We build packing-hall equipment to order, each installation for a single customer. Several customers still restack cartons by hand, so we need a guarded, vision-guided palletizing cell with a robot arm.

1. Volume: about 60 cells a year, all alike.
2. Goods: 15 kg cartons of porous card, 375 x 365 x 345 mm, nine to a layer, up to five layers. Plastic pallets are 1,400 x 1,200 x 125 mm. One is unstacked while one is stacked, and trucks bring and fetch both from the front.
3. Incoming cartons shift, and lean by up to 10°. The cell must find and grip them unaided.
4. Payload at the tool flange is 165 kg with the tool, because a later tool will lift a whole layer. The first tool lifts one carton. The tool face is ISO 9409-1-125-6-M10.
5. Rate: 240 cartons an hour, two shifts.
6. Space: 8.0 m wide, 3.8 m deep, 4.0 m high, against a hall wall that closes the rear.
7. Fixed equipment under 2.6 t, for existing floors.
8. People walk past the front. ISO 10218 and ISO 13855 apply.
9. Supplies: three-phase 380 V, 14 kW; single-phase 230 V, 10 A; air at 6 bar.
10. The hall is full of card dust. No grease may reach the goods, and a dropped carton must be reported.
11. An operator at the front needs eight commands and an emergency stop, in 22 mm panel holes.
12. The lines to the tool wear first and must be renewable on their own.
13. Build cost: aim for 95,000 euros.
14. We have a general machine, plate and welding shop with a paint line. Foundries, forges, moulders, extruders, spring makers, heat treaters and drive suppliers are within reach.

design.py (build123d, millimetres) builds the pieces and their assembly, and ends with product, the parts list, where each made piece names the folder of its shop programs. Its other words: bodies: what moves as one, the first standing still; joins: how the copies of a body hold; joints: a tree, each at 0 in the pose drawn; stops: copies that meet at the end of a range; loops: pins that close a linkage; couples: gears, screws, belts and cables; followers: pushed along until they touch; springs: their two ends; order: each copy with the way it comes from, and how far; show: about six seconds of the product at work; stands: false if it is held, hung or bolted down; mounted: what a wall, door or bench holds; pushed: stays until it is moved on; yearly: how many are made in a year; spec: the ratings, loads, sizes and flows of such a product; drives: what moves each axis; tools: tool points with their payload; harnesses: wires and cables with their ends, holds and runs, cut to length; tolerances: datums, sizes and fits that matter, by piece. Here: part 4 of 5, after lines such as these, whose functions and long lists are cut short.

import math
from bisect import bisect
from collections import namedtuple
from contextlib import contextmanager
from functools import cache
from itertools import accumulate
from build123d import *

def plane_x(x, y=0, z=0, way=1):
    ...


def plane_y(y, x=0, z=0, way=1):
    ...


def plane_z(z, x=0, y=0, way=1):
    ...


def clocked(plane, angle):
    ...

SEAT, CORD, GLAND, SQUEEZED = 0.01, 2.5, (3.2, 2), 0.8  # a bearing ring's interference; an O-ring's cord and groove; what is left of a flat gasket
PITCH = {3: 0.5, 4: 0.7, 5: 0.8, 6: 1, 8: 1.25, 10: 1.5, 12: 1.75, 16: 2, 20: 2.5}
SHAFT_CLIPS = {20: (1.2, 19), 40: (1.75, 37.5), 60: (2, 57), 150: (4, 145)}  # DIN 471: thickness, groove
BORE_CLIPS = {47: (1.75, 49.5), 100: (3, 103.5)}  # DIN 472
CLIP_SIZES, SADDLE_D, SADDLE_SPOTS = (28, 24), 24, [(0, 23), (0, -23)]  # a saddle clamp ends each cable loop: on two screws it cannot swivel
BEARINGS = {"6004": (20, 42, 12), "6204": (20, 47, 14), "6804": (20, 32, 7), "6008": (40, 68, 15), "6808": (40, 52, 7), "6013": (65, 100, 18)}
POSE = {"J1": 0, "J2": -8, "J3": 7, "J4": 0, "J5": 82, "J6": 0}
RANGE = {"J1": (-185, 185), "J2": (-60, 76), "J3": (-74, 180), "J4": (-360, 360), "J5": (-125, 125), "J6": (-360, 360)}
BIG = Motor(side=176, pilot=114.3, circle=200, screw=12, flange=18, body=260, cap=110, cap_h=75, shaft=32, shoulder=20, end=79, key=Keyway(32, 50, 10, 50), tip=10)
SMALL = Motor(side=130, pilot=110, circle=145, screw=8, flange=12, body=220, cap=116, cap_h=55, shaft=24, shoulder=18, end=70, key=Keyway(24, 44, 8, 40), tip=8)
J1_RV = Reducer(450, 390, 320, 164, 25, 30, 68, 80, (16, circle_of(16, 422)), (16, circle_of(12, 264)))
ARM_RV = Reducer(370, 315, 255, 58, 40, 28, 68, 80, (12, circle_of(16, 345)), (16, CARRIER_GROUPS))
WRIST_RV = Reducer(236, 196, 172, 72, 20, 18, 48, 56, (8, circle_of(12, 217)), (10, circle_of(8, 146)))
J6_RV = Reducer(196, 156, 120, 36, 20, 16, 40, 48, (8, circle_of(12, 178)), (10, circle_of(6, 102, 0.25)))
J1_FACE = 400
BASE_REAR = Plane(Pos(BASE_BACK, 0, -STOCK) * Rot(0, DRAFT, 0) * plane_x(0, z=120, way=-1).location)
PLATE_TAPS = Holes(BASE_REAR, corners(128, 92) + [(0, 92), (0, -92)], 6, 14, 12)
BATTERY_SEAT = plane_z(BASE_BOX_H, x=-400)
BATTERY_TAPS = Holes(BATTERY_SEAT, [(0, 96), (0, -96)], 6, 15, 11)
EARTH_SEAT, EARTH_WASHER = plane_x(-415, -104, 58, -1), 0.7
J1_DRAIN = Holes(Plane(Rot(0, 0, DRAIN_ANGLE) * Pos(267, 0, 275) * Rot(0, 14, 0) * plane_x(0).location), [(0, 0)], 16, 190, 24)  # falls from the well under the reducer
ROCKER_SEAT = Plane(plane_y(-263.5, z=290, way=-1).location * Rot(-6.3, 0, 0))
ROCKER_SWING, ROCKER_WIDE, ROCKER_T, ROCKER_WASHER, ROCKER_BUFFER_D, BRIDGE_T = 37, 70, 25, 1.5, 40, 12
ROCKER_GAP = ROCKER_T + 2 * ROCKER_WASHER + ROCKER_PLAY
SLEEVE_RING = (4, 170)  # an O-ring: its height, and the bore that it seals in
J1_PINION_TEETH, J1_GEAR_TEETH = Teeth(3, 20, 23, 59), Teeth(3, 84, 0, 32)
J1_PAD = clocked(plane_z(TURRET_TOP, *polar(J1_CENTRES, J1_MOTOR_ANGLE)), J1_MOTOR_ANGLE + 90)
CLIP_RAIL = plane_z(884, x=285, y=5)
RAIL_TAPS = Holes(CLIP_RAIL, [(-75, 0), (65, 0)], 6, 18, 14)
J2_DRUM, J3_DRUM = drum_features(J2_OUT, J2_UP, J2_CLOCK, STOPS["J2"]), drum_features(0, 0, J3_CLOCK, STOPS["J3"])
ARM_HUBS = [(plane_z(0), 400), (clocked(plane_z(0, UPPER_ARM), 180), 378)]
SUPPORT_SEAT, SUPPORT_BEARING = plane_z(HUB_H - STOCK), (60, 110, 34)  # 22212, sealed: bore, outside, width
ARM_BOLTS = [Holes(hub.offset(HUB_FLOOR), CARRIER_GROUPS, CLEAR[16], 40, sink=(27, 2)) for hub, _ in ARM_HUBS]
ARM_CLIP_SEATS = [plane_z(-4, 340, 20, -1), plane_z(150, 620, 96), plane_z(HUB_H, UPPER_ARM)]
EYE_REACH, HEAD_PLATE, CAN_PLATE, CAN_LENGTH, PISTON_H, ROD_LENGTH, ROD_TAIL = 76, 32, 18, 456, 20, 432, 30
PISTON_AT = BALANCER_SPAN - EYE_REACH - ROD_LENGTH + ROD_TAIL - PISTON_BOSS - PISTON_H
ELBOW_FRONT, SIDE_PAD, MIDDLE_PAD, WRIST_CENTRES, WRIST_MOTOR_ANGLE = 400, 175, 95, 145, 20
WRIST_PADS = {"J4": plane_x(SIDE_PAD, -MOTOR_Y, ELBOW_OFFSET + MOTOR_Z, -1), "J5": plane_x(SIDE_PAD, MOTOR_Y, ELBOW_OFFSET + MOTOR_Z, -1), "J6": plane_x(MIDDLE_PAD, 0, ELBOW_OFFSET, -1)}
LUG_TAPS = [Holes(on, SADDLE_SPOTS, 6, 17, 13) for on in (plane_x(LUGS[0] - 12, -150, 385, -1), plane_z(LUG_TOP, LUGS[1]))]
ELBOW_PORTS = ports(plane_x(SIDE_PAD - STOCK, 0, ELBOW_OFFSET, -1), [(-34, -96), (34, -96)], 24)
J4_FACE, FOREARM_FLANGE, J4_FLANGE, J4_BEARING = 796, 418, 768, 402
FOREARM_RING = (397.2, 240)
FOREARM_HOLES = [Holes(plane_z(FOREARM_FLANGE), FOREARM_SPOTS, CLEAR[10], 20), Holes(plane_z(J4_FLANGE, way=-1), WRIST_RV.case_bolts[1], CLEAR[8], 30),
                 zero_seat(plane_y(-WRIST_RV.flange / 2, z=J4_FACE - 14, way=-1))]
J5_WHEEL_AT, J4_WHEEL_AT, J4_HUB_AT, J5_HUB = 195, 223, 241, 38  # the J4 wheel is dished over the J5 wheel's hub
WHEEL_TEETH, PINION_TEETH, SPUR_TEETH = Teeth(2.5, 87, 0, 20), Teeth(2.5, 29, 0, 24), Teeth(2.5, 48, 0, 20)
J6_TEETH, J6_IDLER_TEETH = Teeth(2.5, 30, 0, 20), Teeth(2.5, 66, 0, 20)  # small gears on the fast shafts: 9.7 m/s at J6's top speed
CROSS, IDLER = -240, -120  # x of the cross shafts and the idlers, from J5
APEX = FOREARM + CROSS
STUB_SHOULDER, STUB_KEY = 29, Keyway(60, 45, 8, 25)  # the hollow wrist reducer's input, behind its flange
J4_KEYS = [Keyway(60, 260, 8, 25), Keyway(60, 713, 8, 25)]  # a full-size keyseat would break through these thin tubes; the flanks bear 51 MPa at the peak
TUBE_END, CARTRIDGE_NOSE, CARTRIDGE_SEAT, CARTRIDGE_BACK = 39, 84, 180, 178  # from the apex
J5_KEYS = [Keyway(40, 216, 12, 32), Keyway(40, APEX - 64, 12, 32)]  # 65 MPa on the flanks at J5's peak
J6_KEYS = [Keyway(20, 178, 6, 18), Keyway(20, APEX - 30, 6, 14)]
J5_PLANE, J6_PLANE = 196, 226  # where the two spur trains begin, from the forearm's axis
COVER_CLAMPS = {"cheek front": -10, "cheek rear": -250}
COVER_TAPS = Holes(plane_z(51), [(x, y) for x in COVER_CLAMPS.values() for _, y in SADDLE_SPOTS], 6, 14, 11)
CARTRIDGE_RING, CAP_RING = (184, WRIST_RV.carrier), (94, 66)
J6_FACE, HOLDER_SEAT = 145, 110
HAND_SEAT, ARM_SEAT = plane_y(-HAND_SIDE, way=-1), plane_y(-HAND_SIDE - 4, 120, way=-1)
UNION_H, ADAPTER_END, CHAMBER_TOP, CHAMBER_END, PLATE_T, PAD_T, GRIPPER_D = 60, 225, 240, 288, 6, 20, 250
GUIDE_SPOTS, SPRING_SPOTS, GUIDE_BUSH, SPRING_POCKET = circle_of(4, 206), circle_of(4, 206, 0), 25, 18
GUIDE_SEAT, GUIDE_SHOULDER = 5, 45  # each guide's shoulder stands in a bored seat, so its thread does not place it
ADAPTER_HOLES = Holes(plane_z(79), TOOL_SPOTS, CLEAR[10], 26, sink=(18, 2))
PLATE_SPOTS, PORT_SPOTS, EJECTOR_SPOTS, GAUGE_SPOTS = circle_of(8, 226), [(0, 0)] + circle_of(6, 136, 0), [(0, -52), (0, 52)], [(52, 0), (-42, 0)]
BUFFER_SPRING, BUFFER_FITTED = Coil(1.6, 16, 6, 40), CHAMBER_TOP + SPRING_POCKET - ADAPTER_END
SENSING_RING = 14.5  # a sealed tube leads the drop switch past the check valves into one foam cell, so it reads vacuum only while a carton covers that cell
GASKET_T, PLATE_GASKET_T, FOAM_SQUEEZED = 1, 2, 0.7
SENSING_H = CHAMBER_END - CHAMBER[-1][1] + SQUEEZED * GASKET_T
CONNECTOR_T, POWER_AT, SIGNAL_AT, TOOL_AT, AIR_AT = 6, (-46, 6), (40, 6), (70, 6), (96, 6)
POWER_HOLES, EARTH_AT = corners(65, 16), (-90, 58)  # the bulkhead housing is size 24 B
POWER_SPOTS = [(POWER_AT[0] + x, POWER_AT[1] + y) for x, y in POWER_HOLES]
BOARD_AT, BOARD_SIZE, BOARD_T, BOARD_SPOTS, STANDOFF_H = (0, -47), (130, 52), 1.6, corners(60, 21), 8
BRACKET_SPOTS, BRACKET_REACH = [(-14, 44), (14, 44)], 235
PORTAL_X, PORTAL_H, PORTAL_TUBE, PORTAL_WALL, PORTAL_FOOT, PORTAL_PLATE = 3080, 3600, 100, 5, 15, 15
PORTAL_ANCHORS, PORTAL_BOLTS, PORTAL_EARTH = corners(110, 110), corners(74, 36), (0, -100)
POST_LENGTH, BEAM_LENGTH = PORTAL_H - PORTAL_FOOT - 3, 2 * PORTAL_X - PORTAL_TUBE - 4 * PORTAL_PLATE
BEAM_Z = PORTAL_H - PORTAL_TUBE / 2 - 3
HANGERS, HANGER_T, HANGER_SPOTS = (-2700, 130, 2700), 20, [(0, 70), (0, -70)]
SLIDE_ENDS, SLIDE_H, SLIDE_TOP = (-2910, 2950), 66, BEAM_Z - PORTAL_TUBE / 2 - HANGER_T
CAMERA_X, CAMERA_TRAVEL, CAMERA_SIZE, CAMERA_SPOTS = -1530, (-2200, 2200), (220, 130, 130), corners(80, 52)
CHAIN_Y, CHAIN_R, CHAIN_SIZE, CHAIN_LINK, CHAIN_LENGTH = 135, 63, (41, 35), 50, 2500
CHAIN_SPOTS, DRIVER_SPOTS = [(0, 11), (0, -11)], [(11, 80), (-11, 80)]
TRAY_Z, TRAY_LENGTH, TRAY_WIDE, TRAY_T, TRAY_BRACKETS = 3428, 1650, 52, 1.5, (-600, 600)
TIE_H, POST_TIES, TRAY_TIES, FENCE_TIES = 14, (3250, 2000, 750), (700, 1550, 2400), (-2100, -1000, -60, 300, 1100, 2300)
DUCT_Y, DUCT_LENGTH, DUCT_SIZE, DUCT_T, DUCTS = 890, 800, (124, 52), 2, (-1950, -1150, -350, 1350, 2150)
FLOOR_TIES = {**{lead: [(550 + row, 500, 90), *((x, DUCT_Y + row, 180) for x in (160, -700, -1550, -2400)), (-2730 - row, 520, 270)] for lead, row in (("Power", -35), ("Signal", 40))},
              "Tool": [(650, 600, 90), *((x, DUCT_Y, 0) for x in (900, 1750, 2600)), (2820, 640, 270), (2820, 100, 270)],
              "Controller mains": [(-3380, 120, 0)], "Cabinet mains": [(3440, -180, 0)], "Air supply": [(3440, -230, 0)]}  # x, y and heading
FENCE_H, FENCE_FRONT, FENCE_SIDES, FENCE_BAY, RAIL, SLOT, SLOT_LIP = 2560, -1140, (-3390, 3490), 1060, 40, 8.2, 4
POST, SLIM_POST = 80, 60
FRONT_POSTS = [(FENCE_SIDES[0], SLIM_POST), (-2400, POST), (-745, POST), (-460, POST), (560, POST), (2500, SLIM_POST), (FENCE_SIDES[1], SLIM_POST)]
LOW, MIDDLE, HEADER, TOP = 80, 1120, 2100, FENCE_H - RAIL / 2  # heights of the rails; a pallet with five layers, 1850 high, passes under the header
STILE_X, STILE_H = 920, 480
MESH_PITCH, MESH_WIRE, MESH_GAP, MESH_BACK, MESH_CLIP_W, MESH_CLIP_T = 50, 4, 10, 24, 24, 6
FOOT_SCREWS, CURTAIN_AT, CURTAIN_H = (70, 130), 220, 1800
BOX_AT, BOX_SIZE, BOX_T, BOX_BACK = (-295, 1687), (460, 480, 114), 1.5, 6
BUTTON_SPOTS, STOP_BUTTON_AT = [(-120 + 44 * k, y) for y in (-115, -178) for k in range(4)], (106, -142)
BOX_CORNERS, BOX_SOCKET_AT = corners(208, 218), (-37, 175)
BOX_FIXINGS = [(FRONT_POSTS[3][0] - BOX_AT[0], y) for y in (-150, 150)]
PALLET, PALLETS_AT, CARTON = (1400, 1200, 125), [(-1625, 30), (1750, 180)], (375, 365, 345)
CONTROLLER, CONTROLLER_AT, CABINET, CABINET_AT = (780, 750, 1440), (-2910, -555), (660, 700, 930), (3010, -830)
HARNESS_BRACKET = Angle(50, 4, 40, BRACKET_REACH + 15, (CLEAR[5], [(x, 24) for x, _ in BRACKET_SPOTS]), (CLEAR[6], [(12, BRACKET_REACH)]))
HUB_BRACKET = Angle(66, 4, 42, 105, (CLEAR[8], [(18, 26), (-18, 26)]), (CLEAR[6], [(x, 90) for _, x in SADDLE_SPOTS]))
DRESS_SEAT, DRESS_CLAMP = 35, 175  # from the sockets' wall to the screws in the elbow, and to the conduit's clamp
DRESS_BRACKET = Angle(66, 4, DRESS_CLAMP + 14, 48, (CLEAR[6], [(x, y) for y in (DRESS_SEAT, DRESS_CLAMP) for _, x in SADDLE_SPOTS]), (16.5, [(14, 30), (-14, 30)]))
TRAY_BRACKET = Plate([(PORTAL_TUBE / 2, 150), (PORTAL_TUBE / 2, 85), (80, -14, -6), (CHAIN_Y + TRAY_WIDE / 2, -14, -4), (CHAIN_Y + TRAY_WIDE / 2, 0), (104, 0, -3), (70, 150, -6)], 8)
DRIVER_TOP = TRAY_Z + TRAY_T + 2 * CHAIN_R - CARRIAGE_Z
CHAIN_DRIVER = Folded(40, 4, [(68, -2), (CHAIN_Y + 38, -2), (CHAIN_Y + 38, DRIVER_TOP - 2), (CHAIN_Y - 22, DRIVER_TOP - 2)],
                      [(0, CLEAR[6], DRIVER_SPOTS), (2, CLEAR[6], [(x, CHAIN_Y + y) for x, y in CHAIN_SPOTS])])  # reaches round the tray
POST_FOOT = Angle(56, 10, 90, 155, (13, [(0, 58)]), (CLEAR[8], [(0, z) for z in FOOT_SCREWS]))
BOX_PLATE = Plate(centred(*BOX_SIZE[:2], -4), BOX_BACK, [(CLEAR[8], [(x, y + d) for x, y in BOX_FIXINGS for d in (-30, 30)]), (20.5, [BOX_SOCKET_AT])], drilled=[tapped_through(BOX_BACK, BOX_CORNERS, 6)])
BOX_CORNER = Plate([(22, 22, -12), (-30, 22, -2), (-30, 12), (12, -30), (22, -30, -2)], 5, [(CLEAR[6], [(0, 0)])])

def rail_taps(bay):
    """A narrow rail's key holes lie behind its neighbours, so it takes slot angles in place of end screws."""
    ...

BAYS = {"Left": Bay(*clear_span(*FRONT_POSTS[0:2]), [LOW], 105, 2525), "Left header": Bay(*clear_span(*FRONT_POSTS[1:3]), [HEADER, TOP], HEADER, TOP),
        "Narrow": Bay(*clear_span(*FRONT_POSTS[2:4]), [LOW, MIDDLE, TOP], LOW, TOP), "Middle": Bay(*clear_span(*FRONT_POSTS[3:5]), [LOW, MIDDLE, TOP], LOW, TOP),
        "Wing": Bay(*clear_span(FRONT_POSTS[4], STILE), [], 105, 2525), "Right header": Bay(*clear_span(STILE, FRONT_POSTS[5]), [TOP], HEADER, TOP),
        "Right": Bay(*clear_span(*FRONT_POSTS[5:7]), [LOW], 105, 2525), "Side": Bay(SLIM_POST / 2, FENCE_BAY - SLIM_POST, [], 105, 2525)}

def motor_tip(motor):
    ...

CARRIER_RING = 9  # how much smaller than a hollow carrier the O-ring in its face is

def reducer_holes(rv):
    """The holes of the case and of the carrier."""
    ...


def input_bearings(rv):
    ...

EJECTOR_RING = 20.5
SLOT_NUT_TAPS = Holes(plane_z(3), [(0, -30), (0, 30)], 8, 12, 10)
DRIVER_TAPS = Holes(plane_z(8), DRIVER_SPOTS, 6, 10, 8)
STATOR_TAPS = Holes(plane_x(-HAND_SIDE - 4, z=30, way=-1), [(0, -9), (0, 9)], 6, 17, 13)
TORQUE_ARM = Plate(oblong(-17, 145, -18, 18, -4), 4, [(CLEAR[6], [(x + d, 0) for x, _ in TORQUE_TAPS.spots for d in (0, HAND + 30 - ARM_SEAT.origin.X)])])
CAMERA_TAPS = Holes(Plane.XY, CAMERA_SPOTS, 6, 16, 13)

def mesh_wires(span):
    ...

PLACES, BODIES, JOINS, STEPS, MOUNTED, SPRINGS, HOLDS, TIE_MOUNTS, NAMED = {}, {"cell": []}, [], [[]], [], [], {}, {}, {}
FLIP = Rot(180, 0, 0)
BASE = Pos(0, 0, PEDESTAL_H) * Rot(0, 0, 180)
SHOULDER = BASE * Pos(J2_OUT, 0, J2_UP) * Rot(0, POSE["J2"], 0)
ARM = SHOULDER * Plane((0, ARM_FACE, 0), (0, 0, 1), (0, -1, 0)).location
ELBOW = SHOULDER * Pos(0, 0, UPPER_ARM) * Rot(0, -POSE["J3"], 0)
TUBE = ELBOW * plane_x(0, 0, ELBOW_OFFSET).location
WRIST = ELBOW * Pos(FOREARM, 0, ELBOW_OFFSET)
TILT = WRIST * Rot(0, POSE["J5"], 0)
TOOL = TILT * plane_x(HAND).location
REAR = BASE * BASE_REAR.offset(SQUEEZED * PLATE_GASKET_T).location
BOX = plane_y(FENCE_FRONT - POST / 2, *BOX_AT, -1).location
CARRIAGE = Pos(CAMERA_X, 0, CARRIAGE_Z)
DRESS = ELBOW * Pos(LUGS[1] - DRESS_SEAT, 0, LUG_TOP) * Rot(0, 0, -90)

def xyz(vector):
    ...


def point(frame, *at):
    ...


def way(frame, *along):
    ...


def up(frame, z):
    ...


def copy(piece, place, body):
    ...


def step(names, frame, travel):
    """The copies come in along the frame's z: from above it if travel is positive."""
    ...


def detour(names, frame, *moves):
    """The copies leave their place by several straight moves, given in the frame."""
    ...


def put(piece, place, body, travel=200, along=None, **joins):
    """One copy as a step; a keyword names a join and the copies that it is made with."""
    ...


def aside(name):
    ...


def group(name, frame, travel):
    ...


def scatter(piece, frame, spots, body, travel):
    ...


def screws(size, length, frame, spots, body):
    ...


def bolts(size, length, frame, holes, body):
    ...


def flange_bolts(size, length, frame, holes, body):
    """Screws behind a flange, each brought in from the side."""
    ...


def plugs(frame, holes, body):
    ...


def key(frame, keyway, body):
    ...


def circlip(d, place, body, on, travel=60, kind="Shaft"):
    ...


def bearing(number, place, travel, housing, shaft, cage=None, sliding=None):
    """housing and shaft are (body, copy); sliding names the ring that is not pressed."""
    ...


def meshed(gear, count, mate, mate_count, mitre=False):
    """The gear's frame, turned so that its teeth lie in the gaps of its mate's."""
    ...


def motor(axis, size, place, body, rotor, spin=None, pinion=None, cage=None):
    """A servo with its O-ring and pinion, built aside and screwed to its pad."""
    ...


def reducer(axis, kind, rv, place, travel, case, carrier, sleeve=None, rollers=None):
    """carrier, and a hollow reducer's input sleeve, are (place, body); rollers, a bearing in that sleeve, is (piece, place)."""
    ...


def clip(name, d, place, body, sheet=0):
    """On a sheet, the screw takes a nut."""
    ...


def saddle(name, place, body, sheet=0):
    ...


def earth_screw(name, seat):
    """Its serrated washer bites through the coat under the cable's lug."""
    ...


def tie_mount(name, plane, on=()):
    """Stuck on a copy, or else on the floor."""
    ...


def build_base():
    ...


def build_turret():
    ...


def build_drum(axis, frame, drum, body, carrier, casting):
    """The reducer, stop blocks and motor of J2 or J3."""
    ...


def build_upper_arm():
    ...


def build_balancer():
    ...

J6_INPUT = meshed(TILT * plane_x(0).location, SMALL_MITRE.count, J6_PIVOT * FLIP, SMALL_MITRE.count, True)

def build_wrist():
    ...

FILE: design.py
def build_forearm():
    seat = up(TUBE, J4_FACE)
    with group("forearm", TUBE, 400):
        build_wrist()
        reducer("J4", "Wrist reducer", WRIST_RV, seat, -750, "elbow", (seat, "wrist"), (seat * FLIP, "J4 shaft"))
        bolts(10, 90, seat, reducer_holes(WRIST_RV)[1], "wrist")
        key(seat * FLIP, STUB_KEY, "J4 shaft")
        put("J4 coupling", up(seat, -STUB_SHOULDER) * FLIP, "J4 shaft", 700)
        with group("forearm tube", TUBE, -700):
            tube, shaft = put("Forearm tube", TUBE, "elbow"), "J4 shaft-1"
            put("Forearm O-ring", up(TUBE, FOREARM_RING[0]), "elbow", -20)
            with group("J4 shaft", TUBE, -450):
                put("J4 shaft", TUBE, "J4 shaft")
                key(TUBE, J4_KEYS[1], "J4 shaft")
                bearing("6013", up(TUBE, J4_BEARING), -250, ("elbow", tube), ("J4 shaft", shaft))
            circlip(100, up(TUBE, J4_BEARING) * FLIP, "elbow", tube, 250, "Bore")
        flange_bolts(8, 45, TUBE, FOREARM_HOLES[1], "elbow")
        bearing("6808", up(TUBE, J4_HUB_AT - 5), -100, ("J4 shaft", shaft), ("J5 shaft", "J5 shaft-1"), sliding="outer")
        key(TUBE, J4_KEYS[0], "J4 shaft")
        put("J4 wheel", up(TUBE, J4_WHEEL_AT), "J4 shaft", -120)
        circlip(60, up(TUBE, J4_HUB_AT) * FLIP, "J4 shaft", shaft, 100)
        put("Shim 40", up(TUBE, J5_WHEEL_AT + J5_HUB), "J5 shaft", -100)
        key(TUBE, J5_KEYS[0], "J5 shaft")
        put("J5 wheel", up(TUBE, J5_WHEEL_AT), "J5 shaft", -100)
        circlip(40, up(TUBE, J5_WHEEL_AT) * FLIP, "J5 shaft", "J5 shaft-1")
        bearing("6804", up(TUBE, J5_WHEEL_AT - 5), -60, ("J5 shaft", "J5 shaft-1"), ("J6 shaft", "J6 shaft-1"), "J6 shaft cage", "outer")
        put("Shim 20", up(TUBE, J5_WHEEL_AT - 6), "J6 shaft", -60)
        key(TUBE, J6_KEYS[0], "J6 shaft")
        put("Motor coupling", up(TUBE, MIDDLE_PAD + SMALL.shoulder), "J6 shaft", -60)
    flange_bolts(10, 40, TUBE, FOREARM_HOLES[0], "elbow")


def build_elbow():
    with group("elbow", ARM, -300):
        put("Elbow housing", ELBOW, "elbow")
        plugs(ELBOW, ELBOW_PORTS, "elbow")
        build_drum("J3", ELBOW, J3_DRUM, "elbow", up(ARM * ARM_HUBS[1][0].location, -ARM_RV.length), "Elbow housing-1")
    bolts(16, 55, ARM, ARM_BOLTS[1], "upper arm")
    bracket = ARM * ARM_CLIP_SEATS[2].location * Rot(0, 0, 90) * Pos(0, -HUB_BRACKET.foot_holes[1][0][1])
    put("Hub bracket", bracket, "upper arm")
    screws(8, 16, up(bracket, HUB_BRACKET.t), HUB_BRACKET.foot_holes[1], "upper arm")
    build_forearm()
    for axis in ("J6", "J5", "J4"):
        pad = ELBOW * WRIST_PADS[axis].location * FLIP
        spin = pad if axis == "J6" else meshed(pad, PINION_TEETH.count, TUBE, WHEEL_TEETH.count)
        pinion = {"J5": ("Wrist pinion", up(spin, SMALL.shoulder)), "J4": ("Wrist pinion", up(spin, SMALL.end) * FLIP)}.get(axis)
        motor(axis, SMALL, pad * Rot(0, 0, 90), "elbow", "J6 shaft" if axis == "J6" else axis + " rotor", spin, pinion, "J5 rotor cage" if axis == "J5" else None)


def leg_seat(frame, angle):
    """The place of a clip or clamp on the inner side of an angle's leg, its cable along the leg."""
    spots = angle.leg_holes[1]
    return frame * Plane((sum(x for x, _ in spots) / len(spots), angle.t, spots[0][1]), (0, 0, -1), (0, 1, 0)).location


def bulkhead(piece, face, wall, thread, body):
    put(piece, face, body, 60)
    put(f"Panel nut M{thread}", up(face, -wall) * FLIP, body, 30)


def build_cabling():
    """The harness is fed up through the open base and wired to the connector plate outside it. The plate goes in as the slack is drawn up, and the clips are closed from there outward."""
    put("Battery box", BASE * BATTERY_SEAT.location, "cell")
    screws(6, 12, up(BASE * BATTERY_SEAT.location, 4), BATTERY_TAPS.spots, "cell")
    earth_screw("base", BASE * EARTH_SEAT.location)
    put("Connector gasket", BASE * BASE_REAR.location, "cell")
    with group("connector plate", REAR, 320):
        put("Connector plate", REAR, "cell")
        face, inside = up(REAR, CONNECTOR_T), REAR * Pos(*BOARD_AT) * FLIP
        put("Power socket", face * Pos(*POWER_AT), "cell")
        screws(4, 10, up(face, 4), POWER_SPOTS, "cell")
        for piece, at, thread in (("Signal socket", SIGNAL_AT, 20), ("Tool socket", TOOL_AT, 16), ("Air union", AIR_AT, 16)):
            bulkhead(piece, face * Pos(*at), CONNECTOR_T, thread, "cell")
        earth_screw("plate", REAR * Pos(*EARTH_AT) * FLIP)
        scatter("Board standoff", inside, BOARD_SPOTS, "cell", 40)
        put("Junction board", up(inside, STANDOFF_H), "cell")
        screws(3, 6, up(inside, STANDOFF_H + BOARD_T), BOARD_SPOTS, "cell")
        bracket = REAR * Pos(0, BRACKET_SPOTS[0][1] + 24) * FLIP
        put("Harness bracket", bracket, "cell")
        screws(5, 10, up(bracket, HARNESS_BRACKET.t), HARNESS_BRACKET.foot_holes[1], "cell")
        clip("base", CLIP_SIZES[0], leg_seat(bracket, HARNESS_BRACKET), "cell", HARNESS_BRACKET.t)
    screws(6, 18, face, PLATE_TAPS.spots, "cell")
    for name, d, spot in zip(("turret", "shoulder"), CLIP_SIZES, RAIL_TAPS.spots):
        clip(name, d, BASE * CLIP_RAIL.location * Pos(*spot), "turret")
    for name, seat, turn in zip(("arm foot", "arm side"), ARM_CLIP_SEATS, (-70, 0)):
        clip(name, CLIP_SIZES[1], ARM * seat.location * Rot(0, 0, turn), "upper arm")
    saddle("hub", leg_seat(PLACES["Hub bracket"][0], HUB_BRACKET), "upper arm", HUB_BRACKET.t)
    saddle("elbow", ELBOW * LUG_TAPS[0].on.location, "elbow")
    with group("dress bracket", DRESS, 100):
        put("Dress bracket", DRESS, "elbow")
        for piece, (x, z) in zip(("Tool socket", "Air union"), DRESS_BRACKET.leg_holes[1]):
            bulkhead(piece, DRESS * plane_y(DRESS_BRACKET.t, x, z).location, DRESS_BRACKET.t, 16, "elbow")
    screws(6, 16, up(DRESS, DRESS_BRACKET.t), DRESS_BRACKET.foot_holes[1][:2], "elbow")


def build_dress_pack():
    saddle("dress", DRESS * Pos(0, DRESS_CLAMP, DRESS_BRACKET.t) * Rot(0, 0, 90), "elbow", DRESS_BRACKET.t)
    for name, x in COVER_CLAMPS.items():
        saddle(name, PLACES["Cheek cover"][0] * COVER_TAPS.on.location * Pos(x, 0), "wrist")


def build_gripper():
    step([copy("Union rotor", TOOL, "flange"), copy("Union stator", TOOL, "hand")], TOOL, 120)
    put("Torque arm", TILT * ARM_SEAT.location, "hand", 200, TOOL)
    scatter("Screw M6x14", up(TILT * ARM_SEAT.location, TORQUE_ARM.t), TORQUE_ARM.holes[0][1], "hand", 20)
    put("Gripper adapter", TOOL, "flange")
    bolts(10, 90, TOOL, ADAPTER_HOLES, "flange")
    top = up(TOOL, CHAMBER_TOP) * FLIP
    with group("vacuum head", TOOL, 150):
        chamber = put("Vacuum chamber", TOOL, "head")
        for spot in GUIDE_SPOTS:
            put("Guide bush", TOOL * Pos(*spot, CHAMBER_TOP), "head", -40, press=chamber)
        with group("ejector", top, 200):
            put("Ejector", top, "head")
            put("Ejector O-ring", up(top, GLAND[1] / 2), "head", -20)
        screws(5, 18, up(top, 10), EJECTOR_SPOTS, "head")
        for piece, spot in zip(("Vacuum gauge", "Drop switch"), GAUGE_SPOTS):
            put(piece, top * Pos(*spot), "head")
        for name, spot in zip(scatter("Buffer spring", up(TOOL, ADAPTER_END), SPRING_SPOTS, "head", -100), SPRING_SPOTS):
            SPRINGS.append({"copy": name, "from": ["flange", point(TOOL, *spot, ADAPTER_END)], "to": ["head", point(TOOL, *spot, ADAPTER_END + BUFFER_FITTED)]})
    scatter("Guide screw", up(TOOL, ADAPTER_END - GUIDE_SEAT), GUIDE_SPOTS, "flange", 100)
    plate = up(TOOL, CHAMBER_END + SQUEEZED * GASKET_T)
    put("Chamber gasket", up(TOOL, CHAMBER_END), "head")
    with group("valve plate", TOOL, 100):
        put("Valve plate", plate, "head")
        scatter("Check valve", plate * FLIP, PORT_SPOTS, "head", 40)
        tube = plate * FLIP * Pos(*GAUGE_SPOTS[1])
        put("Sensing tube", tube, "head", 40)
        put("Sensing O-ring", up(tube, SENSING_H - GLAND[1] / 2), "head", 20)
    screws(5, 16, up(plate, PLATE_T), PLATE_SPOTS, "head")
    put("Foam pad", up(plate, PLATE_T), "head", glue="Valve plate-1")


def build_portal():
    for side, x in ((1, -PORTAL_X), (-1, PORTAL_X)):
        with group("left post" if side > 0 else "right post", Pos(), 100):
            MOUNTED.append(sole := put("Portal sole", Pos(x, 0, 0), "cell"))
            post = put("Portal post", Pos(x, 0, PORTAL_FOOT), "cell", weld=sole)
            put("Portal cap", Pos(x, 0, PORTAL_FOOT + POST_LENGTH), "cell", weld=post)
            put("Post plate", plane_x(x + side * PORTAL_TUBE / 2, 0, BEAM_Z, side).location, "cell", weld=post)
        earth_screw("Controller" if side > 0 else "Vision cabinet", Pos(x, 0, PORTAL_FOOT) * Pos(*PORTAL_EARTH))
    ends, behind = [plane_x(side * BEAM_LENGTH / 2, 0, BEAM_Z, side).location for side in (1, -1)], plane_y(0).location
    with group("beam", Pos(), 300):
        beam = put("Portal beam", plane_x(-BEAM_LENGTH / 2, 0, BEAM_Z).location, "cell")
        for end in ends:
            put("Beam plate", end, "cell", weld=beam)
        for x in HANGERS:
            put("Slide hanger", Pos(x, 0, SLIDE_TOP), "cell", -100, weld=beam)
        for middle in (-TRAY_LENGTH, 0, TRAY_LENGTH):
            brackets = [put("Tray bracket", plane_x(middle + x - TRAY_BRACKET.t / 2, z=TRAY_Z).location, "cell", 100, behind, weld=beam) for x in TRAY_BRACKETS]
            put("Chain tray", Pos(middle, CHAIN_Y, TRAY_Z), "cell", 100, behind, weld=brackets)
    for end in ends:
        screws(12, 30, end * FLIP, PORTAL_BOLTS, "cell")
    with group("camera slide", behind, -400):
        step([copy("Slide rail", Pos(0, 0, SLIDE_TOP), "cell"), copy("Slide carriage", CARRIAGE, "camera")], CARRIAGE, 100)
        put("Camera", CARRIAGE, "camera", -100)
        screws(6, 18, up(CARRIAGE, 8), CAMERA_SPOTS, "camera")
    screws(10, 25, Pos(0, 0, SLIDE_TOP - 10) * FLIP, [(x, y) for x in HANGERS for _, y in HANGER_SPOTS], "cell")
    links = {"fixed link": (Pos(0, CHAIN_Y, TRAY_Z + TRAY_T), TRAY_T, "cell"), "moving link": (CARRIAGE * Pos(0, CHAIN_Y, DRIVER_TOP), CHAIN_DRIVER.t, "camera")}
    for name, (seat, _, body) in links.items():
        HOLDS[name] = {"by": copy("Chain end", seat, body), "at": point(seat, -CHAIN_LINK / 2, 0, CHAIN_SIZE[1] / 2), "along": [-1, 0, 0]}
    step([copy("Energy chain", PLACES["Chain end"][0], "cell"), *(HOLDS[name]["by"] for name in links)], Pos(), 250)
    put("Chain driver", CARRIAGE, "camera", 200, behind)
    screws(6, 12, up(CARRIAGE, -CHAIN_DRIVER.t) * FLIP, [(x, -y) for x, y in DRIVER_SPOTS], "camera")
    for seat, sheet, body in links.values():
        screws(6, 16, up(seat, 4), CHAIN_SPOTS, body)
        scatter("Clip nut", up(seat, -sheet) * FLIP, CHAIN_SPOTS, body, 20)
    for x in TRAY_TIES:
        tie_mount(f"tray {x}", plane_z(TRAY_Z + TRAY_T, x, CHAIN_Y), f"Chain tray-{2 + round(x / TRAY_LENGTH)}")
    for z in POST_TIES:
        tie_mount(f"post {z}", clocked(plane_y(PORTAL_TUBE / 2, PORTAL_X, z), 90), post)


def slot_nut(face):
    put("Slot nut", up(face, -SLOT_LIP), "cell", FENCE_H, Pos())


def post_behind(face):
    posts = {f"{piece}-{k + 1}": place.position for piece in ("Fence post", "Slim post", "Header stile") for k, place in enumerate(PLACES.get(piece, []))}
    return min(posts, key=lambda post: math.dist(xyz(posts[post])[:2], point(face, 0, 0, -RAIL / 2)[:2]))


def build_rail(name, frame, z):
    bay = BAYS[name]
    place = frame * plane_x(bay.start, z).location
    with aside(built := f"{name} rail at {z:g}"):
        rail = put(f"{name} rail", place, "cell")
        for k, end in enumerate((place * FLIP, up(place, bay.width))):
            if rail_taps(name):
                put("Rail screw", up(end, SLOT_LIP), "cell", 40)
            else:
                put("Slot angle", end * FLIP * Rot(0, 0, 180 * (z == LOW)), "cell", -40, clamp=[rail, f"Fence post-{k + 2}"])
    return "@" + built


def build_bay(name, frame):
    """frame: x along the fence, y upward, z out of the cell. The rails and the panel with its clips slide down the posts' slots; each clip sits under a cross wire."""
    bay, wires = BAYS[name], mesh_wires(BAYS[name].high - BAYS[name].low)
    heights = [bay.low + wires[k] - MESH_CLIP_W / 2 for k in ((2, -2) if len(wires) < 12 else (4, 16, 27, -4) if name == "Side" else (3, 15, 28, -3))]
    stile = {"Wing": -1, "Right header": 1}.get(name)  # the edge that hangs on the header's stile
    seats = {(side, z): frame * Plane((x, z, 0), (0, 0, -1), (side, 0, 0)).location for x, side in ((bay.start, 1), (bay.start + bay.width, -1)) for z in heights if side != stile or z > FENCE_H - STILE_H}
    if name == "Right header":
        put("Header stile", Pos(STILE_X, FENCE_FRONT, FENCE_H - STILE_H), "cell", STILE_H + 50)
    for z in (z for z in bay.rails if z < heights[0]):
        step([build_rail(name, frame, z)], Pos(), FENCE_H)
    with aside(panel := f"{name} panel {len(PLACES.get(name + ' mesh', [])) + 1}"):
        mesh = put(f"{name} mesh", frame * Pos(bay.start + MESH_GAP, bay.low, -MESH_BACK - MESH_WIRE), "cell")
        for edge in (1, -1):
            faces = [face for (side, _), face in seats.items() if side == edge]
            clips = detour([copy("Mesh clip", face, "cell") for face in faces], faces[0], (0, 0, MESH_GAP + MESH_WIRE + 2), (-40, 0, 0))
            JOINS.extend([hook, held, "clamp"] for hook in clips for held in (mesh, post_behind(faces[0])))
    step(["@" + panel, *(build_rail(name, frame, z) for z in bay.rails if heights[0] < z < heights[-1])], Pos(), FENCE_H)
    for z in (z for z in bay.rails if z > heights[-1]):
        step([build_rail(name, frame, z)], Pos(), FENCE_H)


def build_fence():
    """Three sides; the hall's wall closes the rear"""
    front = plane_y(FENCE_FRONT, way=-1).location
    posts = [(x, FENCE_FRONT, size, 180) for x, size in FRONT_POSTS] + [(x, FENCE_FRONT + k * FENCE_BAY, SLIM_POST, turn) for x, turn in zip(FENCE_SIDES, (90, -90)) for k in (1, 2, 3)]
    for x, y, size, turn in posts:
        put("Fence post" if size == POST else "Slim post", Pos(x, y, 0), "cell")
        corner = x in FENCE_SIDES and y == FENCE_FRONT  # the two panels brace a corner post; every other has a foot on each side
        for side in (0,) if corner else (0, 180):
            foot = Pos(x, y, 0) * Rot(0, 0, turn + side) * Pos(0, size / 2, 0)
            face = foot * plane_y(0, z=sum(FOOT_SCREWS) / 2).location
            slot_nut(face)
            MOUNTED.append(put("Post foot", foot, "cell", 30, face))
            screws(8, 20, up(face, POST_FOOT.t), SLOT_NUT_TAPS.spots, "cell")
    for k in range(3):
        build_bay("Side", Plane((FENCE_SIDES[0], FENCE_FRONT + (k + 1) * FENCE_BAY, 0), (0, -1, 0), (-1, 0, 0)).location)
        build_bay("Side", plane_x(FENCE_SIDES[1], FENCE_FRONT + k * FENCE_BAY).location)
    for name in ("Left", "Left header", "Middle", "Narrow", "Right header", "Wing", "Right"):
        build_bay(name, front)
    for x, size in (FRONT_POSTS[k] for k in (1, 2, 4, 5)):  # a pair of light curtains behind each pallet opening
        face = plane_y(FENCE_FRONT + size / 2, x, CURTAIN_AT).location * Rot(0, 0, 180)
        slot_nut(face)
        put("Light curtain", face, "cell", 60)
        screws(8, 16, up(face, 5), SLOT_NUT_TAPS.spots, "cell")
    for k, x in enumerate(FENCE_TIES):
        tie_mount(f"rail {x}", plane_y(FENCE_FRONT + RAIL / 2, x, TOP + 11), ("Left header rail-2", "Middle rail-3", "Right header rail-1")[k // 2])


def build_operator_box():
    for spot in BOX_FIXINGS:
        slot_nut(BOX * Pos(*spot))
    inside, face = up(BOX, BOX_BACK), up(BOX, BOX_BACK + BOX_SIZE[2])
    with group("box back", BOX, 100):
        put("Box back", BOX, "cell")
        put("Signal socket", BOX * Pos(*BOX_SOCKET_AT) * FLIP, "cell", 40)
        put("Panel nut M20", inside * Pos(*BOX_SOCKET_AT), "cell", 40)
    screws(8, 16, inside, BOX_PLATE.holes[0][1], "cell")
    scatter("Box standoff", inside, BOX_CORNERS, "cell", 40)
    with group("box front", BOX, 200):
        shell = put("Operator box", face * FLIP, "cell")
        put("Stop label", face * Pos(*STOP_BUTTON_AT), "cell", glue=shell)
        for row in (BUTTON_SPOTS[:4], BUTTON_SPOTS[4:]):
            put("Legend strip", face * Pos((row[0][0] + row[-1][0]) / 2, row[0][1] + 31), "cell", glue=shell)
        scatter("Push button", face, BUTTON_SPOTS, "cell", 60)
        put("Stop button", face * Pos(*STOP_BUTTON_AT, 1), "cell")
        behind = up(face, -BOX_T) * FLIP
        scatter("Button contacts", behind, [(x, -y) for x, y in BUTTON_SPOTS], "cell", 150)
        put("Stop contacts", behind * Pos(STOP_BUTTON_AT[0], -STOP_BUTTON_AT[1]), "cell", 150)
    step([copy("Box corner", face * Pos(*spot) * Rot(0, 0, 90 * k), "cell") for k, spot in enumerate(BOX_CORNERS)], face, 40)
    screws(6, 16, up(face, BOX_CORNER.t), BOX_CORNERS, "cell")


def build_goods():
    put("Carton", up(TOOL, CHAMBER_END + SQUEEZED * GASKET_T + PLATE_T + FOAM_SQUEEZED * PAD_T) * Rot(0, 0, 90), "head", 100)
    MOUNTED.append(put("Controller", Pos(*CONTROLLER_AT), "cell", 1500))
    MOUNTED.extend(detour([copy("Vision cabinet", Pos(*CABINET_AT), "cell")], Pos(), (0, 200, 0), (0, 0, PORTAL_H)))
    for lead, ties in FLOOR_TIES.items():
        for k, (x, y, heading) in enumerate(ties):
            tie_mount(f"{lead} {k + 1}", clocked(plane_z(0, x, y), heading))
    MOUNTED.extend(put("Floor cover", Pos(x, DUCT_Y), "cell") for x in DUCTS)
    # Pallets pass the front openings with all five layers; here the arm is taking the fifth off the left one.
    for (x, y), layers, shift in zip(PALLETS_AT, (4, 1), (18, 60)):
        spots = {(column, row): Pos(x + shift + column * (CARTON[0] + 10), y - 30 + row * (CARTON[1] + 4), PALLET[2]) for row in (-1, 0, 1) for column in (-1, 0, 1)}
        with group(f"stack of {layers}", plane_y(0).location, -2200):
            MOUNTED.append(pallet := put("Pallet", Pos(x, y, 0), "cell"))
            tops = dict.fromkeys(spots, pallet)
            for layer, spot in ((layer, spot) for layer in range(layers) for spot in spots):
                tops[spot] = put("Carton", up(spots[spot], layer * CARTON[2]), "cell", 2000, rests=tops[spot])
        for column, row in spots if layers > 1 else ():
            if column < 1 and (column or row):
                carton, = detour([copy("Carton", up(spots[column, row], layers * CARTON[2]), "cell")], Pos(), (0, 0, 10), (0, -300 if row < 0 else 900, 0), (0, 0, 2200))
                JOINS.append([carton, tops[column, row], "rests"])


for build in (build_base, build_turret, build_upper_arm, build_elbow, build_cabling, build_balancer, build_gripper, build_dress_pack, build_portal, build_fence, build_operator_box, build_goods):
    build()


def copies(piece, shape):
    return [place * shape for place in PLACES[piece]]


# ---- What the pieces are
YELLOW, BLUE, PALE, STEEL, ALUMINIUM = "#f2cf0a paint", "#1f74f0 paint", "#cfd0cb paint", "ground steel", "#e9eaea anodised aluminium"


def made(material, finish, *names, **more):
    return {name: {"folder": name.lower().replace(" ", "_"), "material": material, "finish": finish, **more} for name in names}


def bought(name, material, finish, grams=None, **more):
    return {"bought": name, "material": material, "finish": finish, **({"grams": grams} if grams else {}), **more}


def tapped(holes):
    frame = holes.on.location
    return [{"male": False, "d": holes.d, "pitch": PITCH[holes.d], "from": point(frame, *spot, 0), "to": point(frame, *spot, -holes.thread)} for spot in holes.spots]


def threaded(d, z0, z1, male=True, pitch=None):
    return [{"male": male, "d": d, "pitch": pitch or PITCH[d], "from": [0, 0, z0], "to": [0, 0, z1]}]

def motor_pieces(kind, size, name, grams):
    return {f"{kind} case": bought(name, "aluminium", YELLOW, 0.2 * grams), f"{kind} stator": bought(name, "copper", "copper", 0.4 * grams),
            f"{kind} rotor": bought(name, "steel", STEEL, 0.24 * grams, threads=tapped(motor_tip(size))), f"{kind} brake": bought(name, "steel", "blackened steel", 0.13 * grams),
            f"{kind} encoder": bought(name, "aluminium", YELLOW, 0.02 * grams), f"{kind} bearing": bought(name, "bearing steel", STEEL),
            f"{kind} seal": bought(name, "rubber NBR", "black rubber", 10), f"{kind} O-ring": {"bought": f"ORING {round(size.pilot + 7.5)}x2.5"}}


def reducer_pieces(kind, rv, name, grams):
    case, carrier = ({"threads": tapped(holes)} if holes.thread else {} for holes in reducer_holes(rv))
    return {f"{kind} case": bought(name, "steel", YELLOW, 0.38 * grams, **case), f"{kind} carrier": bought(name, "steel", "blackened steel", 0.52 * grams, **carrier),
            f"{kind} input": bought(name, "steel", STEEL), f"{kind} bearing": bought(name, "bearing steel", STEEL),
            f"{kind} seal": bought(name, "rubber NBR", "black rubber", 0.002 * grams), f"{kind} O-ring": {"bought": f"ORING {rv.pilot - 4.5:g}x2.5"},
            **({f"{kind} input bearing": bought(name, "bearing steel", STEEL)} if input_bearings(rv)[2] else {})}


def standard_pieces():
    """Screws, keys, circlips, clips and bearings, by the sizes in their names."""
    found = {}
    for name in PLACES:
        kind, _, size = name.rpartition(" ")
        if kind == "Screw":
            found[name] = {"bought": "ISO4762 " + size, "finish": "blackened steel"}
        elif kind == "Key":
            found[name] = bought(f"round-ended feather key {size.replace('x', ' x ')} to DIN 6885", "steel C45", "steel")
        elif kind.endswith("circlip"):
            (thick, root), din = (SHAFT_CLIPS[int(size)], 471) if kind.startswith("Shaft") else (BORE_CLIPS[int(size)], 472)
            found[name] = bought(f"{kind.lower()} DIN {din} {size} x {thick}, groove {root} x {thick + 0.1:g}", "spring steel", "blackened spring steel")
        elif kind == "P-clip":
            found[name] = bought(f"P-clip {size} mm, band 20 wide, rubber-lined steel, M6", "zinc steel", "zinc steel")
        elif kind[8:] in BEARINGS:
            found[name] = bought("deep groove ball bearing {}, {} x {} x {}, clearance C3".format(kind[8:], *BEARINGS[kind[8:]]), "bearing steel", STEEL)
    return found


O_RINGS = {"Sleeve": SLEEVE_RING[1] - GLAND[1], "Forearm": FOREARM_RING[1] - GLAND[1], "Cartridge": CARTRIDGE_RING[1] - GLAND[1], "Cap": CAP_RING[1] - GLAND[1],
           "J1 reducer face": J1_RV.carrier - CARRIER_RING, "Wrist reducer face": WRIST_RV.carrier - CARRIER_RING, "Ejector": EJECTOR_RING, "Sensing": SENSING_RING}  # across the cord's middle
UNION, SLIDE = "rotary feed-through for ISO 9409 125 flange, 2 air ways and 6 slip rings", "belt-driven linear actuator 70 x 66, stroke 5400, with geared servo motor 230 V 400 W"
CHAIN = f"energy chain 41 x 35, bend radius {CHAIN_R}, {CHAIN_LENGTH} long, self-supporting over 2300, with end links"
BUTTON, STOP_BUTTON = "panel button M22, momentary, with one NO contact block, 24 V 3 A", "mushroom emergency stop M22, latching, with two NC contact blocks, 24 V 3 A"
PIECES = {
    **made("cast iron", YELLOW, "Base"), **made("ductile iron", YELLOW, "Turret", "Upper arm"),
    **made("aluminium A356", YELLOW, "Elbow housing", "Forearm tube", "Wrist body", "Cheek cover", "Tilting housing", "Gripper adapter"),
    **made("alloy steel 42CrMo4", "blackened steel", "J1 pinion", "J1 centre gear", "Wrist pinion", "J4 wheel", "J5 wheel", "J5 cross gear", "J5 input gear", "J6 gear", "Idler gear", "J6 idler gear"),
    **made("alloy steel 42CrMo4", "steel", "J4 shaft", "J5 shaft", "J6 shaft", "J5 cross tube", "J6 cross shaft", "J6 pivot shaft", "J6 pinion shaft", "Idler pin", "J4 coupling"),
    **made("alloy steel 42CrMo4", "blackened steel", "Balancer pin", "Support pin", "Tool flange", "Rocker pin"),
    **made("alloy steel 42CrMo4", "chrome", "Balancer rod", threads=threaded(20, ROD_LENGTH - 25, ROD_LENGTH)),
    **made("steel C45", "steel", "Cable sleeve", "Bearing cartridge", "Bearing spacer", "Idler spacer", "Pinion holder", "Balancer piston"),
    **made("structural steel S355", YELLOW, "Balancer can", "Balancer head", "Balancer collar", "Balancer gland", "Balancer eye", "Outrigger", "Stop block", "Stop rocker", "Rocker bridge"),
    **made("spring steel", "blackened steel", "Balancer spring", "Inner spring", "Core spring", "Buffer spring"),
    **made("aluminium 6061-T6", YELLOW, "Bearing cap", "Vacuum chamber", "Valve plate"),
    **made("mild steel S235", YELLOW, "Window lid", "Connector plate", "Harness bracket", "Hub bracket", "Dress bracket", "Torque arm"),
    **made("rubber NBR", "black rubber", "Cheek gasket", "Chamber gasket", "Connector gasket", "Stop pad"), **made("foam", "#6b6650 foam", "Foam pad"), **made("FR4", "green", "Junction board"),
    **made("mild steel S235", PALE, "Pedestal base", "Pedestal panel", "Pedestal deck", "Post foot"), **made("mild steel S235", "white paint", "Box corner"),
    **made("mild steel S235", BLUE, "Portal sole", "Portal post", "Portal cap", "Post plate", "Portal beam", "Beam plate", "Slide hanger", "Tray bracket", "Chain driver", "Box back"),
    **made("steel DC01", BLUE, "Operator box", "Chain tray"), **made("galvanised steel DX51D", "zinc steel", "Floor cover"), **made("acrylic", "white plastic", "Legend strip"),
    **made("aluminium 6063-T6", ALUMINIUM, "Fence post", "Slim post", "Header stile", *(f"{name} rail" for name, bay in BAYS.items() if bay.rails)),
    **motor_pieces("Main motor", BIG, "AC servo motor 400 V 5 kW, 30 N m, 90 N m peak, 4000 rpm, with oil-tight shaft, 24 V brake and absolute encoder", 28000),
    **motor_pieces("Wrist motor", SMALL, "AC servo motor 400 V 2.5 kW, 11 N m, 33 N m peak, 4000 rpm, with oil-tight shaft, 24 V brake and absolute encoder", 12000),
    **reducer_pieces("J1 reducer", J1_RV, "hollow cycloidal reducer size 320, 35.6 to 1, 3136 N m", 80000),
    **reducer_pieces("Arm reducer", ARM_RV, "cycloidal reducer size 450, 192 to 1, 4410 N m", 66000),
    **reducer_pieces("Wrist reducer", WRIST_RV, "hollow cycloidal reducer size 100, 36.75 to 1, 980 N m", 17000),
    **reducer_pieces("J6 reducer", J6_RV, "cycloidal reducer size 60, 57 to 1, 600 N m", 9000),
    **standard_pieces(),
    "Needle bearing": bought("drawn cup needle roller bearing HK 2512, 25 x 32 x 12", "bearing steel", STEEL), "Needle inner ring": bought("hardened inner ring LR 20 x 25 x 12.5", "bearing steel", STEEL),
    "Roller bearing": bought("cylindrical roller bearing RNU 204, 26.5 x 47 x 14", "bearing steel", STEEL), "Roller inner ring": bought("hardened inner ring L 204, 20 x 26.5 x 14", "bearing steel", STEEL),
    "Small mitre gear": bought("mitre gear, module 2.5, 22 teeth, bore 20, case-hardened and lapped", "steel", STEEL),
    "Large mitre gear": bought("mitre gear, module 3, 36 teeth, bore 40, case-hardened and lapped", "steel", STEEL),
    "Shim 20": bought("shim ring DIN 988 20 x 28 x 1", "steel", "steel"), "Shim 40": bought("ground spacer ring 40 x 46 x 3", "steel", "steel"),
    "End washer M8": bought("shaft end washer 9 x 32 x 4", "steel", "blackened steel"), "End washer M10": bought("shaft end washer 11 x 42 x 4", "steel", "blackened steel"),
    "Motor coupling": bought("metal bellows coupling 24 to 20, keyed, 45 N m, free of backlash", "steel", "stainless steel"),
    **{name: bought(f"hardened oversize pull dowel pin {size}, s6", "steel", STEEL) for name, size in (("Stop dowel", "12 x 80"), ("Outrigger dowel", "20 x 70"))},
    "Rocker washer": bought("thrust washer 25 x 42 x 1.5, PTFE lined", "bronze", "bronze"),
    "Rocker buffer": bought(f"urethane buffer ring {ROCKER_BUFFER_D} x {ROCKER_GAP:g} on a steel sleeve, bore 25", "rubber", "black rubber"),
    "Drain plug": bought("taper screw plug M16, hexagon socket 8", "steel", "zinc steel", threads=threaded(J1_DRAIN.d, 0, -10)),
    "Guide ring": bought("piston guide ring ISO 10766, 222 x 217 x 9.5, split", "acetal (POM)", "grey plastic"),
    "Guide bush": bought(f"wrapped bush 10 x 12 x {GUIDE_BUSH}, PTFE lined", "bronze", "bronze"),
    "Sensing tube": bought("hollow hexagon extension M10 with an O-ring face", "brass", "brass", threads=threaded(10, 0, -PLATE_T)),
    "Sleeve seal": bought("rotary shaft seal 120 x 150 x 12, type A, nbr", "rubber", "black rubber"),
    "Grease plug": bought("screw plug M10 with sealing collar, hexagon socket 5", "steel", "zinc steel", threads=threaded(10, 0, -8)),
    **{f"Eye bearing {part}": bought("spherical plain bearing GE 40, maintenance-free, 40 x 62 x 28", "bearing steel", STEEL) for part in ("outer", "inner")},
    **{f"Support bearing {part}": bought("spherical roller bearing 22212-2RS, {} x {} x {}, greased for life".format(*SUPPORT_BEARING), "bearing steel", STEEL) for part in ("outer", "inner")},
    **{f"{name} O-ring": {"bought": f"ORING {across - CORD:g}x{CORD}"} for name, across in O_RINGS.items()},
    "Earth screw": {"bought": "ISO4762 M6x8", "finish": "zinc steel"}, "Clip nut": {"bought": "ISO4032 M6", "finish": "zinc steel"},
    "Earth washer": bought("serrated lock washer DIN 6798 A 6.4", "spring steel", "zinc steel"),
    "Saddle clamp": bought(f"saddle clamp {SADDLE_D} mm, band 20 wide, rubber-lined steel, 2 x M6", "zinc steel", "zinc steel"),
    "Energy chain": bought(CHAIN, "PA6-GF30", "black plastic", 1600), "Chain end": bought(CHAIN, "PA6-GF30", "black plastic"),
    "Rod bush": bought("wrapped bush 32 x 36 x 20, PTFE lined", "bronze", "bronze"),
    "Union rotor": bought(UNION, "aluminium", "aluminium", 3200), "Union stator": bought(UNION, "aluminium", YELLOW, 2600, threads=tapped(STATOR_TAPS)),
    "Ejector": bought("compact vacuum ejector 24 V 4 W with supply valve, release valve, inlet filter and silencer", "aluminium", YELLOW, 600),
    "Vacuum gauge": bought("vacuum gauge 40 mm, -1 to 0 bar, M10", "steel", YELLOW, 90, threads=threaded(10, 0, -10)),
    "Drop switch": bought("vacuum switch 24 V, M10, with 4-pole M8 socket", "stainless steel", "stainless steel", 40, threads=threaded(10, 0, -10)),
    "Check valve": bought("self-closing vacuum check valve M10", "brass", "brass", threads=threaded(10, 0, -6)),
    "Guide screw": bought(f"shoulder screw ISO 7379 10 x {GUIDE_SHOULDER}, M8", "steel", STEEL, threads=threaded(8, 0, -13)),
    "Battery box": bought("battery box with four 1.5 V D cells, 6 V, with leads", "ABS", YELLOW, 850),
    "Power socket": bought("modular heavy-duty bulkhead socket size 24 B, 12 x 40 A and 12 x 16 A at 500 V, 12 x 10 A, and a leading earth with two terminals", "aluminium", "grey paint", 380),
    "Signal socket": bought("M23 panel socket, 17 pins, M20 x 1.5", "brass", "nickel", 60, threads=threaded(20, 0, -16, pitch=1.5)),
    "Tool socket": bought("M12 panel socket, 5 pins, M16 x 1.5", "brass", "nickel", 25, threads=threaded(16, 0, -16, pitch=1.5)),
    "Air union": bought("push-in bulkhead union for 8 mm hose, M16 x 1.5", "brass", "nickel", 30, threads=threaded(16, 0, -16, pitch=1.5)),
    **{f"Panel nut M{d}": bought(f"panel nut M{d} x 1.5", "brass", "nickel", threads=threaded(d, 0, 5, False, 1.5)) for d in (16, 20)},
    "Board standoff": bought("hexagon standoff M3 x 8, male and female", "brass", "brass", threads=threaded(3, 0, -6) + threaded(3, STANDOFF_H, 1, False)),
    "Box standoff": bought("hexagon standoff M6, male and female, cut to length", "steel", "zinc steel", threads=threaded(6, 0, -6) + threaded(6, BOX_SIZE[2] - BOX_T, BOX_SIZE[2] - BOX_T - 15, False)),
    "Push button": bought(BUTTON, "PA6", "black plastic", 16, threads=threaded(22, 0, -16, pitch=1.5)), "Button contacts": bought(BUTTON, "PA6", "grey plastic", 22, threads=threaded(22, 0, 16, False, 1.5)),
    "Stop button": bought(STOP_BUTTON, "PA6", "red plastic", 28, threads=threaded(22, 0, -16, pitch=1.5)), "Stop contacts": bought(STOP_BUTTON, "PA6", "grey plastic", 32, threads=threaded(22, 0, 16, False, 1.5)),
    "Stop label": bought("emergency stop backing disc 70 mm, self-adhesive", "PVC", "#d9d6e4 plastic"),
    "Slot nut": bought("T-slot nut strip for slot 8, 2 x M8", "steel", "zinc steel", threads=tapped(SLOT_NUT_TAPS)), "Rail screw": {"bought": "ISO7380 M8x20"},
    "Mesh clip": bought("die-cast hook clamp for 4 mm wire mesh, complete with screw M6 and T-slot nut", "aluminium", ALUMINIUM),
    "Slot angle": bought("inner corner clamp for slot 8 with two set screws M6", "steel", "zinc steel"),
    **{f"{name} mesh": bought(f"welded wire mesh 50 x 50 x 4, cut to {bay.width - 2 * MESH_GAP:g} x {bay.high - bay.low:g}", "steel", "#e2e3e1 paint") for name, bay in BAYS.items()},
    "Tie mount": bought("self-adhesive cable tie mount", "PA6", "#d5d6d4 plastic"),
    "Light curtain": bought("safety light curtain type 4, 24 V, 1800 high, 14 mm resolution, sender or receiver", "aluminium", ALUMINIUM, 2200),
    "Slide rail": bought(SLIDE, "aluminium", BLUE, 42000), "Slide carriage": bought(SLIDE, "aluminium", BLUE, 1800, threads=tapped(DRIVER_TAPS)),
    "Camera": bought("structured-light 3D camera, 25 W, power over Ethernet", "aluminium", "#35322c paint", 3500, threads=tapped(CAMERA_TAPS)),
    "Controller": bought("robot controller cabinet, 3 x 380 V 14 kW, with main switch, 25 A breaker, heat exchanger, six servo amplifiers, brake outputs, two-channel stop and guard inputs, "
                         "safety-rated zone and speed limits, Ethernet, and a pendant with stop button", "steel", "#dcddd8 paint", 180000),
    "Vision cabinet": bought("cell cabinet 230 V with 10 A breaker, filter fan, vision computer, safety PLC with restart interlock, fused 24 V supply, air regulator and the slide's servo drive", "steel", "#c4c5bf paint", 70000),
    "Pallet": bought("plastic pallet 1400 x 1200", "HDPE", "#e6e7e4 plastic", 25000, prop=True),
    "Carton": bought("filled carton 375 x 365 x 345", "card", "#d9b779 card", 15000, prop=True),
}


def close_holes(spots, z, position, **more):
    return [{"at": xyz((*spot, z)), "position": position, **more} for spot in spots]


# The outrigger centres itself on the support bearing; its dowel holes are then reamed through plate and turret at once, with the screws tight.
TOLERANCES = {"Vacuum chamber": {"general": "ISO 2768-mK", "features": close_holes(GUIDE_SPOTS, CHAMBER_TOP + GUIDE_BUSH / 2, 0.04, size="H7")},
              "Gripper adapter": {"features": close_holes(GUIDE_SPOTS, ADAPTER_END - GUIDE_SEAT / 2, 0.04, size="H7") + close_holes(GUIDE_SPOTS, ADAPTER_END - 2 * GUIDE_SEAT, 0.08)},
              "together": [["Turret", "Outrigger"]]}


# ---- Joints and gear trains
def hinge(name, on, moves, frame, **more):
    return {"name": name, "type": "hinge", "on": on, "moves": moves, "at": xyz(frame.position), "axis": way(frame), **more}


def axis(name, on, moves, frame):
    return hinge(name, on, moves, frame, range=[end - POSE[name] for end in RANGE[name]])


def reducer_pair(name):
    return [NAMED[name + " input"], NAMED[name + " carrier"]]


J1_RATIO, ARM_RATIO, WRIST_RATIO, J6_RATIO = 35.6, 192, 36.75, 57
REAR_RATIO, IDLER_RATIO = WHEEL_TEETH.count / PINION_TEETH.count, J6_IDLER_TEETH.count / J6_TEETH.count
ACROSS = {x: WRIST * plane_y(-J5_PLANE, x).location for x in (CROSS, IDLER, 0)}
J5_REAR, J6_MITRES = [NAMED["J5 pinion"], "J5 wheel-1"], [NAMED["J6 shaft mitre"], NAMED["J6 cross mitre"]]
# Each row: the body that turns, what it turns on, its axis, the joint that it follows, the ratio, and the two copies in mesh.
TRAINS = [
    ("J1 gear", "turret", up(BASE, J1_FACE), "J1", -J1_RATIO, reducer_pair("J1")),
    ("J1 rotor", "turret", BASE * J1_PAD.location, "J1 gear", -J1_GEAR_TEETH.count / J1_PINION_TEETH.count, [NAMED["J1 pinion"], "J1 centre gear-1"]),
    ("J2 rotor", "turret", NAMED["J2 pad"] * FLIP, "J2", ARM_RATIO, reducer_pair("J2")),
    ("J3 rotor", "elbow", NAMED["J3 pad"], "J3", -ARM_RATIO, reducer_pair("J3")),
    ("J4 shaft", "elbow", up(TUBE, J4_BEARING), "J4", WRIST_RATIO, reducer_pair("J4")),
    ("J4 rotor", "elbow", NAMED["J4 pad"], "J4 shaft", -REAR_RATIO, [NAMED["J4 pinion"], "J4 wheel-1"]),
    ("J5 input", "wrist", ACROSS[0], "J5", WRIST_RATIO, reducer_pair("J5")),
    ("J5 idler", "wrist", ACROSS[IDLER], "J5 input", -1, ["Idler gear-1", "J5 input gear-1"]),
    ("J5 cross", "wrist", ACROSS[CROSS], "J5 idler", -1, ["J5 cross gear-1", "Idler gear-1"]),
    ("J5 shaft", "wrist", up(TUBE, APEX - CARTRIDGE_SEAT), "J5 cross", -1, [NAMED["J5 shaft mitre"], NAMED["J5 cross mitre"]]),
    ("J5 rotor cage", "elbow", NAMED["J5 pad"], "J4", -REAR_RATIO, J5_REAR),
    ("J5 rotor", "J5 rotor cage", NAMED["J5 pad"], "J5 shaft", -REAR_RATIO, J5_REAR),
    ("J6 input", "hand", up(J6_INPUT, HOLDER_SEAT), "J6", J6_RATIO, reducer_pair("J6")),
    ("J6 pivot", "hand", ACROSS[0], "J6 input", -1, [NAMED["J6 pivot mitre"], NAMED["J6 input mitre"]]),
    ("J6 idler cage", "wrist", ACROSS[IDLER], "J5", -1 / IDLER_RATIO, ["J6 idler gear-1", NAMED["J6 pivot gear"]]),
    ("J6 idler", "J6 idler cage", ACROSS[IDLER], "J6 pivot", -1 / IDLER_RATIO, ["J6 idler gear-1", NAMED["J6 pivot gear"]]),
    ("J6 cross cage", "wrist", ACROSS[CROSS], "J6 idler cage", -IDLER_RATIO, [NAMED["J6 cross gear"], "J6 idler gear-1"]),
    ("J6 cross", "J6 cross cage", ACROSS[CROSS], "J6 idler", -IDLER_RATIO, [NAMED["J6 cross gear"], "J6 idler gear-1"]),
    ("J6 shaft cage", "J5 shaft", up(TUBE, APEX - TUBE_END), "J6 cross cage", WRIST_RATIO + 1, J6_MITRES),
    ("J6 shaft", "J6 shaft cage", up(TUBE, APEX - TUBE_END), "J6 cross", 1, J6_MITRES),
]
JOINTS = [
    axis("J1", "cell", "turret", up(BASE, J1_FACE)), axis("J2", "turret", "upper arm", SHOULDER * plane_y(0).location), axis("J3", "upper arm", "elbow", ELBOW * plane_y(0, way=-1).location),
    axis("J4", "elbow", "wrist", up(TUBE, J4_FACE)), axis("J5", "wrist", "hand", WRIST * plane_y(0).location), axis("J6", "hand", "flange", TOOL),
    {"name": "camera", "type": "slide", "on": "cell", "moves": "camera", "at": xyz(CARRIAGE.position), "axis": [1, 0, 0], "range": [end - CAMERA_X for end in CAMERA_TRAVEL]},
    {"name": "buffer", "type": "slide", "on": "flange", "moves": "head", "at": point(TOOL, 0, 0, CHAMBER_TOP), "axis": way(TOOL, 0, 0, -1), "range": [0, CHAMBER_TOP - ADAPTER_END]},
    hinge("stop rocker", "cell", "rocker", up(BASE * ROCKER_SEAT.location, ROCKER_T / 2), range=[-ROCKER_SWING, ROCKER_SWING]),
    hinge("balancer swing", "upper arm", "can", NAMED["balancer"] * plane_x(0).location),
    {"name": "balancer stroke", "type": "slide", "on": "can", "moves": "rod", "at": point(NAMED["balancer"], 0, 0, PISTON_AT), "axis": way(NAMED["balancer"]), "range": [-2, 108]},
    *(hinge(body, on, body, frame) for body, on, frame, *_ in TRAINS),
]
COUPLES = [{"follows": body, "drive": drive, "ratio": ratio, "between": pair, **({"unit": True} if "reducer" in pair[0] else {})} for body, _, _, drive, ratio, pair in TRAINS]
# Rated and peak N m and degrees a second: the motor's torque through the gearing at 78 %, or the reducer's limit if that is less.
RATINGS = {"J1": (3100, 7800, 130), "J2": (4400, 11000, 115), "J3": (4400, 11000, 125), "J4": (940, 2450, 180), "J5": (940, 2450, 180), "J6": (490, 1470, 260)}
DRIVES = [{"joint": name, "by": NAMED[name + " motor"], "rated": rated, "peak": peak, "speed": speed, "brake": True, **{"J5": {"with": "J4"}, "J6": {"with": "J5"}}.get(name, {})} for name, (rated, peak, speed) in RATINGS.items()]
DRIVES.append({"joint": "camera", "by": ["Slide rail-1", "Slide carriage-1"], "rated": 250, "peak": 600, "speed": 1000})


# ---- Wiring
# Supply rails
#   3 x 380 V, 25 A: mains lead to the controller; its six amplifiers feed J1 to J3 (1.57 N m/A: 19 A, 57 A peak) and J4 to J6 (7 A, 21 A peak).
#   24 V, 8 A: the controller's six brake outputs, 1.1 A and 0.8 A each.
#   5 V, 1 A: the controller's encoder supply, shared out by the junction board; 6 V, 1 mA from the battery box keeps the encoders' counts.
#   230 V, 10 A: mains lead to the cell cabinet; its servo drive gives the camera slide 3 A. Air at 6 bar passes its regulator to the base's union.
#   24 V, 5 A: the cell cabinet, for the ejector's valves, the drop switch, light curtains and buttons.
#   Earth: the power socket's leading contact goes to the connector plate and to a lug of the base, whose bare foot and eight bolts bond the pedestal.
#   Each motor has its own earth wire, and each portal post one from the cabinet beside it.
# Loads and inputs
#   Motors and brakes J1 to J6: amplifier and brake output, power lead, power socket, six single wires each.
#   Encoders J1 to J6: serial inputs, signal lead, signal socket, junction board, one cable of three twisted pairs each. The screens meet on the board,
#   whose standoffs bond them to the plate, and go on through pin 17.
#   Ejector valves and drop switch: PLC, tool lead, tool cable, the socket on the elbow, dress pack, the feed-through's slip rings.
#   Camera: power over Ethernet through the energy chain. Slide motor: hybrid cable down the right post.
#   Stop button (two NC channels) and light curtains: the safety PLC. Its contacts open the controller's stop and guard inputs, two channels each, through the
#   safety cable behind the top rails; that drops the drive contactors and brakes until the cell is reset at the operator box.
#   A full stack hides people from there, so floor scanners, not fitted yet, must block a restart while anyone is inside.
#   An Ethernet cable beside it carries the pick positions and the gripper's signals between the cabinets.
# Guarding
#   The controller's safety-rated limits keep arm and load 530 behind the curtains, inside the fence and under the camera, and to half speed within 900 of a curtain.
#   ISO 13855 at 14 mm resolution asks 1600 mm/s x (0.15 s to react + 0.14 s to brake) = 465 there, and 690 at full speed.
def encoder_pins(number):
    """Net and pin of each core of an axis's encoder cable, pair by pair and the screen last, on the junction board's 24-way sockets."""
    first = 4 * ((number - 1) % 3)
    return [(net, first + 1 + k // 2 + 12 * (k % 2)) for k, net in enumerate((f"RD{number}", f"XRD{number}", "+5V", "GND", "VBAT", "GND", "SCREEN"))]


def end(on, by, frame, at=(0, 0, 0), out=(0, 0, 1), **more):
    return {"on": on, "by": by, "at": point(frame, *at), "out": way(frame, *out), **more}


def led(frame, *spots):
    return [point(frame, *spot) for spot in spots]


def sleeved(*via):
    return {"via": list(via), "cover": "yellow sleeve"}


def holds(*names):
    return {name: HOLDS[name] for name in names}
